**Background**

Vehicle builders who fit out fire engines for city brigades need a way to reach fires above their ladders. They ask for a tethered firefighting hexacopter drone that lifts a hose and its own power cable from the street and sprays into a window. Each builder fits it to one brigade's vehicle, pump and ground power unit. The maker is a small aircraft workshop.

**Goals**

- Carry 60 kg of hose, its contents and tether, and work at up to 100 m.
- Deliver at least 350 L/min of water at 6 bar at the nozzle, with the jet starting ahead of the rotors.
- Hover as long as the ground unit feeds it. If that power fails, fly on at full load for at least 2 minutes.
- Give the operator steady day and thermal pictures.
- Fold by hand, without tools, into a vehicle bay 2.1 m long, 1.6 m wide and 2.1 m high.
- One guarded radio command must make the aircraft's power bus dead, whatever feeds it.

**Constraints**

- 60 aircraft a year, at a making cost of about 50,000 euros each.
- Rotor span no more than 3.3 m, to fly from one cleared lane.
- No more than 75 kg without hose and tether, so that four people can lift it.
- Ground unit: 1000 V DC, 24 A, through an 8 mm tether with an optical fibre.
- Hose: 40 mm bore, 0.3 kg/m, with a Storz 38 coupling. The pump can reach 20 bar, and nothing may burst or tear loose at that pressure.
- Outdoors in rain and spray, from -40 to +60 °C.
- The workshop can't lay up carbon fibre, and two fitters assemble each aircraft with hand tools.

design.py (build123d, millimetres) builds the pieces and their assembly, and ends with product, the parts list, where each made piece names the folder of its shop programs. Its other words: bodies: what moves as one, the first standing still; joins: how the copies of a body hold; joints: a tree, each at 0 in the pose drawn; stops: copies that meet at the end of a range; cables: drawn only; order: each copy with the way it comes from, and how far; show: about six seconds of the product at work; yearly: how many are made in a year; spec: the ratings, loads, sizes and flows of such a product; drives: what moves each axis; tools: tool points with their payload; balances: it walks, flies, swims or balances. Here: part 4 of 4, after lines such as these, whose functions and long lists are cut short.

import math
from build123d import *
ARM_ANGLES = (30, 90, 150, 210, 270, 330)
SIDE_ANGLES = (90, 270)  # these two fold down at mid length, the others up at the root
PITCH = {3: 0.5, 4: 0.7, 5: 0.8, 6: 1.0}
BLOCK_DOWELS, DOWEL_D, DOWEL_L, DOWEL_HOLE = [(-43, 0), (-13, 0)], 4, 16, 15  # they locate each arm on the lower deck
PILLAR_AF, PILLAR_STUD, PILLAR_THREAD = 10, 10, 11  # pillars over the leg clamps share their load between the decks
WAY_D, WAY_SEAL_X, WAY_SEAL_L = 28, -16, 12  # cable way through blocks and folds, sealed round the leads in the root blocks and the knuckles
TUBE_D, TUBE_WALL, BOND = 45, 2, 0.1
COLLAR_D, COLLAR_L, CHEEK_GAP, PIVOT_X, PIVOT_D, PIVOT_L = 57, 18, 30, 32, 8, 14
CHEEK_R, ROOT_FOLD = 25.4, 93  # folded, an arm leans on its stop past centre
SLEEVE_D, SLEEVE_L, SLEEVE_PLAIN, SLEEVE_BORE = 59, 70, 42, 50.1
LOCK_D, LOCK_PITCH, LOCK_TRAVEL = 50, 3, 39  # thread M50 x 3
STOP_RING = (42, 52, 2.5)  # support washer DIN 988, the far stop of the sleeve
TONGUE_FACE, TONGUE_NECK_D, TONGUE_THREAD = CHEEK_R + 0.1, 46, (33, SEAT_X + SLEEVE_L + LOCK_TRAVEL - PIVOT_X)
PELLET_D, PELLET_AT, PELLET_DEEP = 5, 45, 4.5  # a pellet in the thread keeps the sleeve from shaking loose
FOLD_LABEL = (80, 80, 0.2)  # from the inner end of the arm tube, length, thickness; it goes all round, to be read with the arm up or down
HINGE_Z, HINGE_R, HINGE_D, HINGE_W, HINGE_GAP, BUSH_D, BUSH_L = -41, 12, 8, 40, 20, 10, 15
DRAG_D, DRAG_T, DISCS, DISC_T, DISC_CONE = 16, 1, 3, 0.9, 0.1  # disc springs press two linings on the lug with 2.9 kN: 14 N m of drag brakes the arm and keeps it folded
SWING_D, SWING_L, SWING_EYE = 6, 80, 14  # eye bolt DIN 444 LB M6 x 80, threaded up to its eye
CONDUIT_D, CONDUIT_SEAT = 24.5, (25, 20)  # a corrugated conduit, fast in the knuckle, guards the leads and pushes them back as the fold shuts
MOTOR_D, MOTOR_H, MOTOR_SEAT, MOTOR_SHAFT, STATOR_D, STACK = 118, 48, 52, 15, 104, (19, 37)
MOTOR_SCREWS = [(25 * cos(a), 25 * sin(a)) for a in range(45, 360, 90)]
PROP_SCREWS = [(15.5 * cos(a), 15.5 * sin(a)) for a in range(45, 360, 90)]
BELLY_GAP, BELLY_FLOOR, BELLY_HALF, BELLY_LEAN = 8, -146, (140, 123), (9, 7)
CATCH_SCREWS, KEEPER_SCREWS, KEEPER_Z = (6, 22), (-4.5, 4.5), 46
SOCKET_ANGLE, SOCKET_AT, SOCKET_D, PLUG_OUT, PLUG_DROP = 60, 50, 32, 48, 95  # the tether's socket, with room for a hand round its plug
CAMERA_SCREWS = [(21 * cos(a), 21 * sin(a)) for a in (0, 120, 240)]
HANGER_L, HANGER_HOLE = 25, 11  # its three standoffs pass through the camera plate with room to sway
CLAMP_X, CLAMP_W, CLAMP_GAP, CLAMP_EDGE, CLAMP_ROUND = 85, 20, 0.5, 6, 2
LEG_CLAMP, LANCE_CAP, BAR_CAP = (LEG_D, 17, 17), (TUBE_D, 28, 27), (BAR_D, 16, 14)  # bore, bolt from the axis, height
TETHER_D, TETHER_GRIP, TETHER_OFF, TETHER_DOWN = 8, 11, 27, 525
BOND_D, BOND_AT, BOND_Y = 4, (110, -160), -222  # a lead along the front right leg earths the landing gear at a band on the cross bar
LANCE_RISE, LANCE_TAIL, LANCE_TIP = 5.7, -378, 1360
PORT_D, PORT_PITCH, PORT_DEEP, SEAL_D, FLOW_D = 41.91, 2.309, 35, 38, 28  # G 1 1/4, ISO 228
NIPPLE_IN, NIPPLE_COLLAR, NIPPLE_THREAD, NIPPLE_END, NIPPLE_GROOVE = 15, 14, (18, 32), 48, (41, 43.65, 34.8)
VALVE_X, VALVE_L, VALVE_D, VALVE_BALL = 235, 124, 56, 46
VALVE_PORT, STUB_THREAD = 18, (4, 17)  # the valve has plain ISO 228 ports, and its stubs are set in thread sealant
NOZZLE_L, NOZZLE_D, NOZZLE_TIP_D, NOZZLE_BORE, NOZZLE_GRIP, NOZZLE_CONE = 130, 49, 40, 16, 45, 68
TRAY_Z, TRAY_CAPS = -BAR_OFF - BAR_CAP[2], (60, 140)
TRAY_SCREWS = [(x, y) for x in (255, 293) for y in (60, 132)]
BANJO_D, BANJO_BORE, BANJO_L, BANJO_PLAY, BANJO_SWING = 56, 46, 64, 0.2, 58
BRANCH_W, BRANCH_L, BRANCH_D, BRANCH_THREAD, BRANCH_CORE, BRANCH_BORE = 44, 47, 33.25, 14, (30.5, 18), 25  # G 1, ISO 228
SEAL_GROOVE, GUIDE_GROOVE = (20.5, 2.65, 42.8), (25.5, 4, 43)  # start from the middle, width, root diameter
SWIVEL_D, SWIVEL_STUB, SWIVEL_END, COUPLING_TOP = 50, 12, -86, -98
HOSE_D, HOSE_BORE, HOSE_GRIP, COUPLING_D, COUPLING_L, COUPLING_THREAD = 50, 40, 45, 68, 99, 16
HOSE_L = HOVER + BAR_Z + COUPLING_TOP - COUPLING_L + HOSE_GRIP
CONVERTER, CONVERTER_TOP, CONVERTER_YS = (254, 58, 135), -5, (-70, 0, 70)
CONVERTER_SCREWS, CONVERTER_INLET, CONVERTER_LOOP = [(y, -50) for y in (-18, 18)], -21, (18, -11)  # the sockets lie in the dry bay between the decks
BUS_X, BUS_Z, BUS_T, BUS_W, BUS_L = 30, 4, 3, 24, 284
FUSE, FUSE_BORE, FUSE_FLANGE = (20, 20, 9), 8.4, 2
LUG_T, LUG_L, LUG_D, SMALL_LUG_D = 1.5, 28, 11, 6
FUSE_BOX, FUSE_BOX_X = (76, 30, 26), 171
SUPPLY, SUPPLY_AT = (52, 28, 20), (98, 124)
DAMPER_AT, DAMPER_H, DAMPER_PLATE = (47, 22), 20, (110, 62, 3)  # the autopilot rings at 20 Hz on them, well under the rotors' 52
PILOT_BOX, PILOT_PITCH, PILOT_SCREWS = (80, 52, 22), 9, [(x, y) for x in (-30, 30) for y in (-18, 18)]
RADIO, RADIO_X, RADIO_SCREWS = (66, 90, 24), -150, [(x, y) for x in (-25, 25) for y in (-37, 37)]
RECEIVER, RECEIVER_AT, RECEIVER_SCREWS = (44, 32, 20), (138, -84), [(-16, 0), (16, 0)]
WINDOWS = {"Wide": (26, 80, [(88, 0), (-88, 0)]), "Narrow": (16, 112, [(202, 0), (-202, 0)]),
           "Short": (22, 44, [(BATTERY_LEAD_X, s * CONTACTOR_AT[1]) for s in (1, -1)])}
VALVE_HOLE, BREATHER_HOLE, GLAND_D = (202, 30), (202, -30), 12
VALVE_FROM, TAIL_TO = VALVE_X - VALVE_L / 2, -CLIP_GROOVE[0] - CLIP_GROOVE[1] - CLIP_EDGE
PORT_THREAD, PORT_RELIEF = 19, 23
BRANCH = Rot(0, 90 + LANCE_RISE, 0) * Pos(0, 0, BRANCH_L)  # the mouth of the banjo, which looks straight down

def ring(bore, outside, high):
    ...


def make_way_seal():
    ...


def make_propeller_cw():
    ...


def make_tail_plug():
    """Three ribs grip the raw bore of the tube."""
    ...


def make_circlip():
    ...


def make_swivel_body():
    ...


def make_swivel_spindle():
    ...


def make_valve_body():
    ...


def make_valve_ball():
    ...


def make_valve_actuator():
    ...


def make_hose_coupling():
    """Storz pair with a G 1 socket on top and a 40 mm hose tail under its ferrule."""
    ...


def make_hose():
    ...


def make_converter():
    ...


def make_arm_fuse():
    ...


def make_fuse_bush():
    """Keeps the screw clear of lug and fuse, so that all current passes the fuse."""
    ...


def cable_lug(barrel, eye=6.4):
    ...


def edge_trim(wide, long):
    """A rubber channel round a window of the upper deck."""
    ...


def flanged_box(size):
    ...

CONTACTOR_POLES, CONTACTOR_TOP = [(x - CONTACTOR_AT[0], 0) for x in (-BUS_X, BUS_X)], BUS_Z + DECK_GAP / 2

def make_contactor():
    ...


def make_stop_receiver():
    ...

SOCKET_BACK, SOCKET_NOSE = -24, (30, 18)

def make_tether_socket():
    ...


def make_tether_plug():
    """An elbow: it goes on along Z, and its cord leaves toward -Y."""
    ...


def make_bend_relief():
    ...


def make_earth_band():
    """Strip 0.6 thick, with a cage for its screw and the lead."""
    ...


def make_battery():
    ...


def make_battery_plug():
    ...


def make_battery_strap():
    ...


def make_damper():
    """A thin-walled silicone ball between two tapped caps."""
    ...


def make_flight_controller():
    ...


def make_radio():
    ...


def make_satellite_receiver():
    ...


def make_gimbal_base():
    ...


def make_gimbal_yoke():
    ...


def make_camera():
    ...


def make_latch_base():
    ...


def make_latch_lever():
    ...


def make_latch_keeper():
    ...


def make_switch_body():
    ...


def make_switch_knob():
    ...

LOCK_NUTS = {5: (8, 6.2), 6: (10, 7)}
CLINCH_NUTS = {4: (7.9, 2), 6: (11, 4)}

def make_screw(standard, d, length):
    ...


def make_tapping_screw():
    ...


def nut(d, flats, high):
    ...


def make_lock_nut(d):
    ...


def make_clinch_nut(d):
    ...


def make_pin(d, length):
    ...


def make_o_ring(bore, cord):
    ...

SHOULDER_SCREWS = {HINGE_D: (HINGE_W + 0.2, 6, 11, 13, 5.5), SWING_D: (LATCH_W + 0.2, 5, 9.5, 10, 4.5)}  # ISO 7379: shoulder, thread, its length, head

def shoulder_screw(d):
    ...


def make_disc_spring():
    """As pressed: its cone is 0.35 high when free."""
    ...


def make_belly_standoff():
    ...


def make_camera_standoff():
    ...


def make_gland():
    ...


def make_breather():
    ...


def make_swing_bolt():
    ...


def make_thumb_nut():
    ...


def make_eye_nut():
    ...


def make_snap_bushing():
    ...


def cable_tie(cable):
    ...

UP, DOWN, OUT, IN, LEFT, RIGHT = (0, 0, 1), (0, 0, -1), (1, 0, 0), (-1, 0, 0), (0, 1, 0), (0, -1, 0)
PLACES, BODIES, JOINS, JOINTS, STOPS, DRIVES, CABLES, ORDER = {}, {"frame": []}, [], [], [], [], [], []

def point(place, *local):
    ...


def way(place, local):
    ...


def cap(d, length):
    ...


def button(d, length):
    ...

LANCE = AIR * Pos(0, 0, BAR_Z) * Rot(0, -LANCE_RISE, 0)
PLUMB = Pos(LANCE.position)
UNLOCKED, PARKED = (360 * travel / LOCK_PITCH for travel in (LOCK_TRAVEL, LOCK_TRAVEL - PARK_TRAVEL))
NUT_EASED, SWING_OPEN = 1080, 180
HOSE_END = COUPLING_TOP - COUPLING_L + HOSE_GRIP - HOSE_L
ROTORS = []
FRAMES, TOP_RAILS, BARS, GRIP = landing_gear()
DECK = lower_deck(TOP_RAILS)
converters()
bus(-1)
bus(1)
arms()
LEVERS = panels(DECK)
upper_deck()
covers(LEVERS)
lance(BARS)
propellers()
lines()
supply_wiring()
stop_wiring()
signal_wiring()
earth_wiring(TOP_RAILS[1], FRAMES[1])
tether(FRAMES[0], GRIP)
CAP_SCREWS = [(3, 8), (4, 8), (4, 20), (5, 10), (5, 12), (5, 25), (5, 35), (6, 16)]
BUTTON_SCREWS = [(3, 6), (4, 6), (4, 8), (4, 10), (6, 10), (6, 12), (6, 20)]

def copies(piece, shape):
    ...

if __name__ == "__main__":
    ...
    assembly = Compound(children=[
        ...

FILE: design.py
        *copies("Propeller CW", make_propeller_cw()),  # Propeller CW
        *copies("Valve body", make_valve_body()),  # Valve body
        *copies("Valve ball", make_valve_ball()),  # Valve ball
        *copies("Valve actuator", make_valve_actuator()),  # Valve actuator
        *copies("Swivel body", make_swivel_body()),  # Swivel body
        *copies("Swivel spindle", make_swivel_spindle()),  # Swivel spindle
        *copies("Hose coupling", make_hose_coupling()),  # Hose coupling
        *copies("Hose", make_hose()),  # Hose
        *copies("Tail plug", make_tail_plug()),  # Tail plug
        *copies("Circlip", make_circlip()),  # Circlip
        *copies("Guide ring", ring(GUIDE_GROOVE[2], BANJO_BORE - 0.05, GUIDE_GROOVE[1] - 0.1)),  # Guide ring
        *copies("Banjo O-ring", make_o_ring(42, 2)),  # Banjo O-ring
        *copies("Stop ring", ring(*STOP_RING)),  # Stop ring
        *copies("Converter", make_converter()),  # Converter
        *copies("Battery contactor", make_contactor()),  # Battery contactor
        *copies("Stop receiver", make_stop_receiver()),  # Stop receiver
        *copies("Arm fuse", make_arm_fuse()),  # Arm fuse
        *copies("Fuse bush", make_fuse_bush()),  # Fuse bush
        *copies("Fuse lug", cable_lug(LUG_D, FUSE_BORE)),  # Fuse lug
        *copies("Cable lug", cable_lug(LUG_D)),  # Cable lug
        *copies("Small lug", cable_lug(SMALL_LUG_D)),  # Small lug
        *copies("Wide edge trim", edge_trim(*WINDOWS["Wide"][:2])),  # Wide edge trim
        *copies("Narrow edge trim", edge_trim(*WINDOWS["Narrow"][:2])),  # Narrow edge trim
        *copies("Short edge trim", edge_trim(*WINDOWS["Short"][:2])),  # Short edge trim
        *copies("Way seal", make_way_seal()),  # Way seal
        *copies("Conduit bush", ring(CONDUIT_D, WAY_D, CONDUIT_SEAT[1])),  # Conduit bush
        *copies("Bend relief", make_bend_relief()),  # Bend relief
        *copies("Earth band", make_earth_band()),  # Earth band
        *copies("Cable gland", make_gland()),  # Cable gland
        *copies("Breather", make_breather()),  # Breather
        *copies("Gland nut", nut(GLAND_D, 17, 4)),  # Gland nut
        *copies("Lock pellet", make_pin(PELLET_D + 0.2, PELLET_DEEP - 0.2)),  # Lock pellet
        *copies("Fold label", ring(TUBE_D, TUBE_D + 2 * FOLD_LABEL[2], FOLD_LABEL[1])),  # Fold label
        *copies("Tether socket", make_tether_socket()),  # Tether socket
        *copies("Tether plug", make_tether_plug()),  # Tether plug
        *copies("Battery strap", make_battery_strap()),  # Battery strap
        *copies("Damper", make_damper()),  # Damper
        *copies("Gimbal damper", make_damper()),  # Gimbal damper
        *copies("Flight controller", make_flight_controller()),  # Flight controller
        *copies("Radio", make_radio()),  # Radio
        *copies("Satellite receiver", make_satellite_receiver()),  # Satellite receiver
        *copies("Gimbal base", make_gimbal_base()),  # Gimbal base
        *copies("Gimbal yoke", make_gimbal_yoke()),  # Gimbal yoke
        *copies("Camera", make_camera()),  # Camera
        *copies("Latch base", make_latch_base()),  # Latch base
        *copies("Latch lever", make_latch_lever()),  # Latch lever
        *copies("Latch keeper", make_latch_keeper()),  # Latch keeper
        *copies("Switch knob", make_switch_knob()),  # Switch knob
        *copies("Hinge bolt", shoulder_screw(HINGE_D)),  # Hinge bolt

        *copies("Disc spring", make_disc_spring()),  # Disc spring
        *copies("Friction lining", ring(HINGE_D + 0.1, DRAG_D - 0.2, DRAG_T)),  # Friction lining
        *copies("Swing bolt", make_swing_bolt()),  # Swing bolt
        *copies("Thumb nut", make_thumb_nut()),  # Thumb nut
        *copies("Snap bushing", make_snap_bushing()),  # Snap bushing
        *copies("Cable tie", cable_tie(TETHER_D)),  # Cable tie
        *copies("Small cable tie", cable_tie(BOND_D)),  # Small cable tie
        *copies("Tapping screw", make_tapping_screw()),  # Tapping screw
        *copies("Tether fuse box", flanged_box(FUSE_BOX)),  # Tether fuse box
        *copies("Avionics supply", flanged_box(SUPPLY)),  # Avionics supply
        *copies("Backup supply", flanged_box(SUPPLY)),  # Backup supply
        *copies("Reserve battery", make_battery()),  # Reserve battery
        *copies("Battery plug", make_battery_plug()),  # Battery plug
        *copies("Main switch", make_switch_body()),  # Main switch
        *copies("Eye nut M6", make_eye_nut()),  # Eye nut M6
        *copies("Nipple O-ring", make_o_ring(34, 2)),  # Nipple O-ring
        *copies("Hinge bush", ring(HINGE_D + 0.02, BUSH_D + 0.04, BUSH_L)),  # Hinge bush
        *copies("Pivot pin", make_pin(PIVOT_D, PIVOT_L)),  # Pivot pin
        *copies("Swing pin", shoulder_screw(SWING_D)),  # Swing pin
        *copies("Spring pin", ring(DOWEL_D - 1.6, DOWEL_D, DOWEL_L)),  # Spring pin
        *copies("Panel nut M22", nut(22, 26, 3)),  # Panel nut M22
        *copies("Panel nut M32", nut(SOCKET_D, 36, 5)),  # Panel nut M32
        *copies("Belly standoff", make_belly_standoff()),  # Belly standoff
        *copies("Camera standoff", make_camera_standoff()),  # Camera standoff
        *copies("Board standoff", ring(3, 4.2, 8)),  # Board standoff
        *copies("Washer M4", ring(4.3, 9, 0.8)),  # Washer M4
        *copies("Washer M6", ring(6.4, 12, 1.6)),  # Washer M6
        *copies("Lock nut M5", make_lock_nut(5)),  # Lock nut M5
        *copies("Lock nut M6", make_lock_nut(6)),  # Lock nut M6
        *copies("Clinch nut M4", make_clinch_nut(4)),  # Clinch nut M4
        *copies("Clinch nut M6", make_clinch_nut(6)),  # Clinch nut M6
        *copies("Tray bolt M5x40", make_screw("ISO4762", 5, 40)),  # Tray bolt M5x40
        *copies("Leg bolt M6x40", make_screw("ISO7380", 6, 40)),  # Leg bolt M6x40
        *copies("Belly screw M4x8", make_screw("ISO7380", 4, 8)),  # Belly screw M4x8
        *copies("Keeper screw M3x6", make_screw("ISO7380", 3, 6)),  # Keeper screw M3x6
        *copies("Cap screw M3x8 thread lock", make_screw("ISO4762", 3, 8)),  # Cap screw M3x8 thread lock
        *copies("Cap screw M4x8 thread lock", make_screw("ISO4762", 4, 8)),  # Cap screw M4x8 thread lock
        *copies("Cap screw M4x20 thread lock", make_screw("ISO4762", 4, 20)),  # Cap screw M4x20 thread lock
        *copies("Cap screw M5x10 thread lock", make_screw("ISO4762", 5, 10)),  # Cap screw M5x10 thread lock
        *copies("Cap screw M5x12 thread lock", make_screw("ISO4762", 5, 12)),  # Cap screw M5x12 thread lock
        *copies("Cap screw M5x25 thread lock", make_screw("ISO4762", 5, 25)),  # Cap screw M5x25 thread lock
        *copies("Cap screw M5x35 thread lock", make_screw("ISO4762", 5, 35)),  # Cap screw M5x35 thread lock
        *copies("Cap screw M6x16 thread lock", make_screw("ISO4762", 6, 16)),  # Cap screw M6x16 thread lock
        *copies("Button screw M3x6 thread lock", make_screw("ISO7380", 3, 6)),  # Button screw M3x6 thread lock
        *copies("Button screw M4x6 thread lock", make_screw("ISO7380", 4, 6)),  # Button screw M4x6 thread lock
        *copies("Button screw M4x8 thread lock", make_screw("ISO7380", 4, 8)),  # Button screw M4x8 thread lock
        *copies("Button screw M4x10 thread lock", make_screw("ISO7380", 4, 10)),  # Button screw M4x10 thread lock
        *copies("Button screw M6x10 thread lock", make_screw("ISO7380", 6, 10)),  # Button screw M6x10 thread lock
        *copies("Button screw M6x12 thread lock", make_screw("ISO7380", 6, 12)),  # Button screw M6x12 thread lock
        *copies("Button screw M6x20 thread lock", make_screw("ISO7380", 6, 20)),  # Button screw M6x20 thread lock
    ])


# ---------------------------------------------------------------- the product
AL, STRONG, SHEET = "aluminium 6061-T6", "aluminium 7075-T6", "aluminium 5052-H32"
BLACK, RED, RED_PAINT, BLACK_PAINT = "black anodised", "#b8202c anodised", "#c0202c paint", "black paint"


def made(material, finish, *names, **more):
    return {name: {"folder": name.lower().replace(" ", "_"), "material": material, "finish": finish, **more} for name in names}


def bought(name, material, finish, grams, *threads, **more):
    return {"bought": name, "material": material, "finish": finish, "grams": grams, **({"threads": [t for some in threads for t in some]} if threads else {}), **more}


def thread(male, d, pitch, start, end):
    return [{"male": male, "d": d, "pitch": pitch, "from": list(start), "to": list(end)}]


def tapped(d, spots, start, end):
    return [t for x, y in spots for t in thread(False, d, PITCH[d], (x, y, start), (x, y, end))]


def coaxial(male, d, pitch, start, end):
    return thread(male, d, pitch, (0, 0, start), (0, 0, end))


def standard(name):
    return {"bought": name, "material": "stainless steel 304", "finish": "stainless steel"}


MOTOR = "brushless outrunner motor 10418, 100 KV, 14S 58 V, 4.2 kW peak, 23 kgf with a 36 inch propeller, sensorless, IPX6"
VALVE = "motorised ball valve G1 1/4, DN 28, 25 bar, aluminium, geared actuator 12 V 8 W 15 N m with limit switches, position potentiometer and capacitor return to shut"
GIMBAL = "two-axis gimbal camera 12 V 15 W, Ethernet video and control, brushless motors with magnetic encoders, 30x zoom, 640 x 512 thermal, laser ranger"
CONNECTOR = "keyed circular connector 1000 V 40 A, two poles, leading earth and fibre contact, IP67"
SWIVEL = "ball-bearing hose swivel G1 male to G1 male, DN 25, 25 bar, 10 kN of pull, PTFE seal, aluminium with stainless races"
LATCH = "over-centre draw latch 60 x 18, rear mount, 300 N"
SWITCH = "rotary main switch, three poles, 60 V 2 A, pull to turn, 22 mm panel mount, two detents, IP65"
CLAMP_THREADS = [t for x in (-LEG_CLAMP[1], LEG_CLAMP[1]) for t in thread(False, 5, PITCH[5], (x, CLAMP_GAP, 0), (x, LEG_CLAMP[2], 0))]

pieces = {
    **made(STRONG, BLACK, "Motor plate", "Fold fork", "Fold knuckle", "Side block", "Pressure bush"),
    **made(STRONG, BLACK, "Deck pillar", threads=coaxial(True, 5, PITCH[5], -1.2, -PILLAR_STUD)),
    **made(AL, BLACK, "Lower deck", "Upper deck", "Arm tube", "Inner tube", "Outer tube", "Tail tube", "Pod post", "Leg sleeve", "Leg cap", "Lance cap", "Bar cap", "Lance saddle"),
    **made(STRONG, RED, "Root block"),
    **made(AL, RED, "Pod socket"),
    **made(STRONG, BLACK, "Arm tongue", threads=coaxial(True, LOCK_D, LOCK_PITCH, *TONGUE_THREAD)),
    **made(STRONG, RED, "Lock sleeve", threads=coaxial(False, LOCK_D, LOCK_PITCH, SLEEVE_PLAIN, SLEEVE_L)),
    **made(SHEET, RED_PAINT, "Side panel", "Switch panel", "Socket panel", "End panel", "Camera plate"),
    **made(SHEET, BLACK, "Valve tray", "Converter rail", "Air baffle", "Battery cradle", "Damper plate"),
    **made("PA6-GF30 V0", "#c0202c plastic", "Pod cover"),
    **made("PA12", RED_PAINT, "Nose", "Antenna mast", "Antenna lid"),
    **made("ASA", "#c0202c plastic", "Canopy", "Belly box"),
    **made("foam", "black foam", "Canopy gasket", "Battery pad"),
    **made("rubber EPDM", "black rubber", "Converter seal"),
    **made(AL, BLACK_PAINT, "Landing frame", "Landing bow", "Cross bar", "Lance tube"),
    **made(AL, BLACK_PAINT, "Pipe nipple", threads=coaxial(True, PORT_D, PORT_PITCH, *NIPPLE_THREAD)),
    **made(AL, BLACK_PAINT, "Valve nipple", threads=coaxial(True, PORT_D, PORT_PITCH, *[NIPPLE_COLLAR + z for z in STUB_THREAD])),
    **made(AL, RED, "Nozzle", threads=coaxial(False, PORT_D, PORT_PITCH, 0, PORT_THREAD)),
    **made(AL, BLACK, "Inlet pipe", threads=coaxial(True, PORT_D, PORT_PITCH, *[VALVE_FROM + z for z in STUB_THREAD])),
    **made(AL, BLACK, "Banjo", threads=thread(False, BRANCH_D, PORT_PITCH, point(BRANCH, 0, 0, 0), point(BRANCH, 0, 0, -BRANCH_THREAD))),
    **made(AL, "clear anodised aluminium", "Tether clamp"),
    **made(AL, "clear anodised aluminium", "Tether cap", threads=CLAMP_THREADS),
    **made(AL, BLACK, "Leg saddle", threads=CLAMP_THREADS),
    **made("copper", "tin", "Bus bar"),
    **made("FR4", "green", "Hub board"),
    **made(SHEET, BLACK, "Camera carrier"),
    "Motor base": bought(MOTOR, "aluminium 7075", BLACK, 170, tapped(5, MOTOR_SCREWS, 0, 10)),
    "Motor windings": bought(MOTOR, "copper on silicon steel", "copper", 520),
    "Motor bearing": bought(MOTOR, "bearing steel", "steel", 17),
    "Motor bell": bought(MOTOR, "aluminium and steel", "#2c2e33 anodised", 340, tapped(4, PROP_SCREWS, MOTOR_SEAT, MOTOR_SEAT - 10)),
    "Speed controller": bought("field-oriented speed controller (ESC) 14S 60 V, 80 A, 120 A peak, opto-coupled PWM input, overvoltage-limited braking, potted in a finned case, IP67, with keyed plugs", "aluminium", RED, 220),
    "Propeller CCW": bought("carbon propeller 36 x 11.5 inch CCW", "carbon fibre", "#3a3d42 plastic", 200),
    "Propeller CW": bought("carbon propeller 36 x 11.5 inch CW", "carbon fibre", "#3a3d42 plastic", 200),
    "Valve body": bought(VALVE, "aluminium", BLACK, 380, *[thread(False, PORT_D, PORT_PITCH, (s * VALVE_L / 2, 0, 0), (s * (VALVE_L / 2 - VALVE_PORT), 0, 0)) for s in (1, -1)]),
    "Valve ball": bought(VALVE, "stainless steel 316", "stainless steel", 150),
    "Valve actuator": bought(VALVE, "aluminium", RED_PAINT, 620, tapped(5, [(x - VALVE_X, y) for x, y in TRAY_SCREWS], TRAY_Z, TRAY_Z + 12)),
    "Swivel body": bought(SWIVEL, "aluminium", "clear anodised aluminium", 150, coaxial(True, BRANCH_D, PORT_PITCH, -BRANCH_L, SWIVEL_STUB - BRANCH_L)),
    "Swivel spindle": bought(SWIVEL, "aluminium", "clear anodised aluminium", 90, coaxial(True, BRANCH_D, PORT_PITCH, COUPLING_TOP, COUPLING_TOP - COUPLING_THREAD)),
    "Guide ring": bought("slit piston guide ring 46 x 43 x 4, glass-filled PTFE", "PTFE", "white plastic", 2, flexible=True),
    "Circlip": bought("shaft circlip DIN 471 45 x 1.75, stainless", "stainless spring steel 301", "stainless steel", 7, flexible=True),
    "Tail plug": bought("ribbed tube end plug for tube dia. 45 x 2", "TPE", "black rubber", 10),
    "Hose coupling": bought("Storz 38 fire coupling pair, G1 socket with gasket, 40 mm hose tail, 25 bar", "aluminium", "#d9d2c2 anodised", 380, coaxial(False, BRANCH_D, PORT_PITCH, 0, -COUPLING_THREAD)),
    "Hose": bought("light fire hose 40 mm, woven jacket with polyurethane lining, 25 bar, 0.3 kg/m", "fabric", "#e8e2d6 fabric", round(0.3 * HOSE_L)),
    "Stop ring": bought("support washer DIN 988 S 42 x 52 x 2.5, black", "spring steel", "blackened steel", 14),
    "Converter": bought("isolated tether DC-DC converter 1000 V to 58 V, 8 kW, 96%, input current limit set to 8 A, potted, IP67, with two sealed fans on its outside fins, earthed case, latching remote-off input and thermal cut-out",
                        "aluminium", "grey anodised", 2100, tapped(6, [(-BUS_X, 0), (BUS_X, 0)], BUS_Z, BUS_Z - 12),
                        *[thread(False, 4, PITCH[4], (s * CONVERTER[0] / 2, y, z), (s * (CONVERTER[0] / 2 - 10), y, z)) for s in (1, -1) for y, z in CONVERTER_SCREWS]),
    "Battery contactor": bought("solid-state battery contactor 60 V 250 A for tethered aircraft, with precharge, ideal diode, 4 A charger, latching trip input, fused 5 A outlet and 35 mm2 leads, potted",
                                "aluminium", "grey anodised", 330, tapped(6, CONTACTOR_POLES, CONTACTOR_TOP, CONTACTOR_TOP - 12)),
    "Stop receiver": bought("radio emergency stop receiver 12 V 1 W, coded, with three relay contacts and terminals for a local switch", "aluminium", "yellow paint", 60, tapped(3, RECEIVER_SCREWS, 0, 8)),
    "Arm fuse": bought("bolt-down terminal fuse 150 A, 70 V DC, 2 kA breaking", "ceramic", "grey plastic", 12),
    "Fuse bush": bought("insulating shoulder bush M6 for a terminal fuse", "PPS-GF40", "black plastic", 1),
    "Fuse lug": bought("crimp ring terminal 16 mm2 M8, tinned copper, sleeved", "copper", "tin", 8),
    "Cable lug": bought("crimp ring terminal 16 mm2 M6, tinned copper, sleeved", "copper", "tin", 8),
    "Small lug": bought("crimp ring terminal 2.5 to 4 mm2 M6, tinned copper, sleeved", "copper", "tin", 3),
    **{f"{size} edge trim": bought("rubber edge channel for 3 mm sheet, cut to length", "rubber EPDM", "black rubber", 4) for size in WINDOWS},
    "Way seal": bought("slit three-hole cable seal 28 x 12, for two leads of 8.5 and one of 4", "rubber EPDM", "black rubber", 7),
    "Conduit bush": bought("sealing bush 28 x 20 for corrugated conduit 24.5", "rubber EPDM", "black rubber", 3),
    "Bend relief": bought("slit bend relief sleeve 12 x 90 for 8 mm cable", "rubber EPDM", "black rubber", 5),
    "Earth band": bought("earthing band clamp for tube of 10 to 32, with a terminal for 4 mm2", "stainless steel 304", "stainless steel", 10, flexible=True),
    "Cable gland": {"bought": "GLAND M12", "material": "PA6", "finish": "black plastic"},
    "Breather": bought("screw-in pressure vent M12 x 1.5 with membrane, IP68", "PA6", "black plastic", 2, coaxial(True, GLAND_D, 1.5, 0, -8)),
    "Gland nut": bought("gland locknut M12 x 1.5", "PA6", "black plastic", 1, coaxial(False, GLAND_D, 1.5, 0, 4)),
    "Lock pellet": bought("polyurethane thread-locking pellet 5 mm, 95 Shore A", "TPU", "black rubber", 0.1),
    "Fold label": bought("self-adhesive wrap-round label 80 wide for tube dia. 45, outdoor polyurethane film, printed: SECOND PERSON MUST HOLD THE POD ALL THE WAY DOWN", "TPU", "yellow plastic", 3, flexible=True),
    "Tether socket": bought(CONNECTOR + ", M32 panel socket", "aluminium", BLACK, 70, coaxial(True, SOCKET_D, 1.5, 0, -14), coaxial(True, SOCKET_NOSE[0], 1.5, 3, SOCKET_NOSE[1])),
    "Tether plug": bought(CONNECTOR + ", screw-locking elbow plug with cord grip", "aluminium", BLACK, 130, coaxial(False, SOCKET_NOSE[0], 1.5, 6, SOCKET_NOSE[1])),
    "Tether fuse box": bought("fused three-way junction box 1000 V DC 32 A with earth terminals, IP67", "PA6-GF30 V0", "orange plastic", 90),
    "Avionics supply": bought("DC-DC converter 36 to 75 V in, 12 V 8 A out, fused, potted", "aluminium", "grey anodised", 80),
    "Backup supply": bought("DC-DC converter 36 to 75 V in, 5 V 3 A out, fused, potted", "aluminium", "grey anodised", 60),
    "Reserve battery": bought("lithium battery pack 14S 51.8 V 16 Ah 830 Wh 15C in a hard case, with BMS, 250 A fuse, thermistor, self-heating and a keyed two-pole socket", "PC-ABS V0", "dark grey plastic", 4900),
    "Battery plug": bought("keyed two-pole battery plug 60 V 250 A for 35 mm2 leads", "PA6-GF30 V0", "black plastic", 70),
    "Battery strap": bought("hook-and-loop battery strap 25 x 700", "fabric", "black fabric", 20),
    "Damper": bought("hollow silicone damping ball 13 x 20 for flight controllers, 0.7 N/mm, 20 to 80 g, two tapped holes M3", "silicone", "blue silicone", 2, tapped(3, [(0, 0)], 0, 6.5), tapped(3, [(0, 0)], DAMPER_H, DAMPER_H - 6.5)),
    "Gimbal damper": bought("hollow silicone damping ball 18 x 20, 1.8 N/mm, 100 to 250 g, two tapped holes M3", "silicone", "black silicone", 2, tapped(3, [(0, 0)], 0, 6.5), tapped(3, [(0, 0)], DAMPER_H, DAMPER_H - 6.5)),
    "Flight controller": bought("flight controller 5 V 5 W, two supply inputs, triple IMU, barometer, 14 PWM outputs", "aluminium", BLACK, 110, tapped(3, PILOT_SCREWS, 0, 8)),
    "Radio": bought("radio and video link 12 V 12 W with Ethernet, serial and fibre ports, fan and two aerials", "aluminium", "dark grey anodised", 170, tapped(3, RADIO_SCREWS, 0, 8)),
    "Satellite receiver": bought("RTK satellite receiver with patch antenna and compass, 5 V 0.5 W", "ceramic", "beige plastic", 35),
    "Gimbal base": bought(GIMBAL, "aluminium", "#2c2e33 plastic", 150, tapped(3, CAMERA_SCREWS, 0, -8)),
    "Gimbal yoke": bought(GIMBAL, "aluminium", "#2c2e33 plastic", 140),
    "Camera": bought(GIMBAL, "aluminium", "#2c2e33 plastic", 330),
    "Latch base": bought(LATCH, "stainless steel 304", "stainless steel", 12, tapped(3, [(0, z) for z in CATCH_SCREWS], 0, 5.5)),
    "Latch lever": bought(LATCH, "stainless steel 304", "stainless steel", 14),
    "Latch keeper": bought("keeper for draw latch 60 x 18, rear mount", "stainless steel 304", "stainless steel", 5, tapped(3, [(x, 0) for x in KEEPER_SCREWS], 0, 5.5)),
    "Main switch": bought(SWITCH, "PA6", "black plastic", 45, coaxial(True, 22, 1, 0, -26)),
    "Switch knob": bought(SWITCH, "PA6", "black plastic", 15),
    **{piece: bought(f"shoulder screw {d} x {long:.0f}, M{m}, ISO 7379, stainless", "stainless steel 304", "stainless steel", grams, coaxial(True, m, PITCH[m], -long, -long - tip))
       for piece, d, grams in (("Hinge bolt", HINGE_D, 23), ("Swing pin", SWING_D, 8)) for long, m, tip, *_ in [SHOULDER_SCREWS[d]]},
    "Disc spring": bought("disc spring DIN 2093 A, 16 x 8.2 x 0.9, 1010 N, stainless", "stainless spring steel 301", "stainless steel", 1),
    "Friction lining": bought("friction washer 16 x 8 x 1, moulded brake lining", "phenolic laminate", "brown plastic", 0.3),
    "Pivot pin": bought("hardened dowel pin 8 m6 x 14, martensitic stainless steel, ISO 8734 C1", "stainless steel 420, hardened, 50 HRC", "ground steel", 5.5),
    "Hinge bush": bought("wrapped composite bush 8 x 10 x 15, bronze-backed", "bronze strip with sintered bronze and PTFE lining", "bronze", 3.5),
    "Swing bolt": bought("eye bolt DIN 444 LB M6 x 80, threaded up to the eye, stainless", "stainless steel 304", "stainless steel", 22, thread(True, 6, PITCH[6], (12, 0, 0), (SWING_L, 0, 0))),
    "Thumb nut": bought("knurled nut M6 to the sizes of DIN 466, with nylon locking insert, black", "stainless steel 304", "blackened steel", 23, tapped(6, [(0, 0)], 0, 15)),
    "Eye nut M6": bought("ring nut DIN 582 M6, stainless, set with thread locker", "stainless steel 304", "stainless steel", 28, tapped(6, [(0, 0)], 0, 8.5)),
    "Panel nut M22": bought("panel nut M22 x 1", "brass", "nickel", 5, coaxial(False, 22, 1, 0, 3)),
    "Panel nut M32": bought("panel nut M32 x 1.5", "brass", "nickel", 13, coaxial(False, SOCKET_D, 1.5, 0, 5)),
    "Snap bushing": bought("nylon snap bushing for a 16 mm hole, 3 mm panel", "PA6", "black plastic", 0.6, flexible=True),
    **{piece: bought("cable tie 7.6 x 200, UV black", "PA6", "black plastic", 2) for piece in ("Cable tie", "Small cable tie")},
    "Belly standoff": bought("male-female hexagon standoff M4 x 8 + 8, 7 across flats, stainless", "stainless steel 303", "stainless steel", 3, coaxial(True, 4, PITCH[4], BELLY_GAP + 1, BELLY_GAP + 8), tapped(4, [(0, 0)], 0, 6.5)),
    "Camera standoff": bought(f"male-female hexagon standoff M3 x {HANGER_L} + 6, 5.5 across flats, stainless, set with thread locker", "stainless steel 303", "stainless steel", 5,
                              coaxial(True, 3, PITCH[3], 0, -6), tapped(3, [(0, 0)], HANGER_L, HANGER_L - 7)),
    "Spring pin": bought(f"spring pin ISO 8752 {DOWEL_D} x {DOWEL_L}, stainless", "stainless spring steel 301", "stainless steel", 0.9),
    "Nipple O-ring": {"bought": "ORING 34x2", "material": "rubber EPDM"},
    "Banjo O-ring": {"bought": "ORING 42x2", "material": "rubber EPDM"},
    "Tapping screw": standard("TAPPING 2.9x9.5"), "Board standoff": standard("STANDOFF M3x8"),
    "Tray bolt M5x40": standard("ISO4762 M5x40"), "Leg bolt M6x40": standard("ISO7380 M6x40"),
    "Belly screw M4x8": standard("ISO7380 M4x8"), "Keeper screw M3x6": standard("ISO7380 M3x6"),  # with a nylon patch, as liquid thread locker cracks ASA
    **{f"Washer M{d}": standard(f"ISO7089 M{d}") for d in (4, 6)},
    **{f"Lock nut M{d}": standard(f"ISO7040 M{d}") for d in LOCK_NUTS},
    **{f"Clinch nut M{d}": standard(f"CLINCH M{d}") for d in CLINCH_NUTS},
    **{cap(d, n): standard(f"ISO4762 M{d}x{n}") for d, n in CAP_SCREWS},
    **{button(d, n): standard(f"ISO7380 M{d}x{n}") for d, n in BUTTON_SCREWS},
}


def spun(degrees):
    return {rotor: degrees for rotor, *_ in ROTORS}


SIDES = [k for k, a in enumerate(ARM_ANGLES, 1) if a in SIDE_ANGLES]
CORNERS = [k for k, a in enumerate(ARM_ANGLES, 1) if a not in SIDE_ANGLES]
RUN = 5040

product = {
    "name": "Tethered firefighting hexacopter drone",
    "yearly": 60,
    "pieces": pieces,
    "bodies": BODIES,
    "joins": JOINS,
    "joints": JOINTS,
    "stops": STOPS,
    "drives": DRIVES,
    "balances": True,
    "tools": [{"on": "Hose coupling-1", "at": point(PLUMB, 0, 0, COUPLING_TOP - COUPLING_L), "payload_kg": 60}],
    # Rails. Tether: 1000 V DC, 24 A, from the ground unit; plug, fuse box, three converters. The ground unit is left out, and each line's cores are drawn as one cable
    #   Its earth core ends on a screw of its own in the lower deck, goes on in each converter's lead to its case, and by a bonding lead to the landing gear.
    # Bus: 58 V on two copper bars, 417 A in hover at full load, up to 397 A of it from the converters. Each battery comes on by 35 mm2 leads through a contactor, whose
    #   ideal diode passes up to 240 A once the bus sags to the pack's volts, and whose charger passes 4 A the other way.
    #   Each arm: a 150 A fuse on the plus bar, a pair of 16 mm2 leads to one speed controller, 6 mm2 links to the other, three phase leads from each to its motor,
    #   and a lead from the hub board with a PWM pair for each controller, so that a fault in it takes no other arm. The rotors have no brake or encoder.
    # Stop: the ground unit's latching button cuts tether and pump, and the aircraft lands on its batteries. A second latching emergency stop button, under a guard,
    #   closes the stop receiver's contacts by radio, which trip both contactors and the converters: the bus is dead.
    #   The main switch closes the same three circuits when it is off, and resets them when it goes on. A broken lead stops nothing in flight.
    # 12 V, 8 A: from the right contactor's fused outlet through the avionics supply to the hub board; from there fused leads to radio, camera gimbal, valve actuator and stop receiver.
    # 5 V, twice: 1.5 A made on the hub board, and 3 A from the backup supply on the left contactor, to the two inputs of the flight controller.
    #   It feeds the satellite receiver, reads both battery monitors, and talks to the radio by a serial lead.
    # Video: Ethernet from the gimbal to the radio, which sends it down the tether's fibre, or over the air.
    "cables": CABLES,
    "order": ORDER,
    "show": [
        {"move": {**spun(RUN / 3), "camera pan": 80, "camera tilt": 40, "valve": 90}, "seconds": 1.2, "steady": True},
        {"move": {**spun(2 * RUN / 3), "camera pan": -80, "valve": 0, "hose swing": 10, "hose": 90}, "seconds": 1.3, "steady": True},
        {"move": {**spun(RUN), "camera pan": 0, "camera tilt": 0, "hose swing": 0, "hose": 0}, "seconds": 1.3, "steady": True},
        {"move": {**{f"rotor {k} upper": RUN + 90 for k in SIDES}, **{f"rotor {k} lower": RUN + 90 for k in CORNERS},
                  **{f"thumb nut {k}": NUT_EASED for k in SIDES}, **{f"lock {k}": UNLOCKED for k in CORNERS}, "valve": 90}, "seconds": 0.7},
        {"move": {f"swing bolt {k}": SWING_OPEN for k in SIDES}, "seconds": 0.3},
        {"move": {**{f"arm {k}": 90 for k in SIDES}, **{f"arm {k}": ROOT_FOLD for k in CORNERS}}, "seconds": 1.2},
        {"move": {f"lock {k}": PARKED for k in CORNERS}, "seconds": 0.3},
    ],
    "spec": {
        "grams": 68000,
        "volts": 1000, "watts": 24000, "use": "outdoor, wet", "celsius": [-40, 60], "rpm": 3100,
        "flows": [{"of": "water", "bar": 20, "in": point(PLUMB, 0, 0, HOSE_END + 5), "out": point(LANCE, LANCE_TIP - 5, 0, 0), "open": {"valve": 0}, "shut": {"valve": 90}, "bore": NOZZLE_BORE - 1}],
        "loads": [{"on": "Hose coupling-1", "newtons": 600, "way": list(DOWN)}, {"on": "Nozzle-1", "newtons": 800, "way": way(LANCE, IN)}, {"in": "Lance tube-1", "bar": 20}],
    },
}
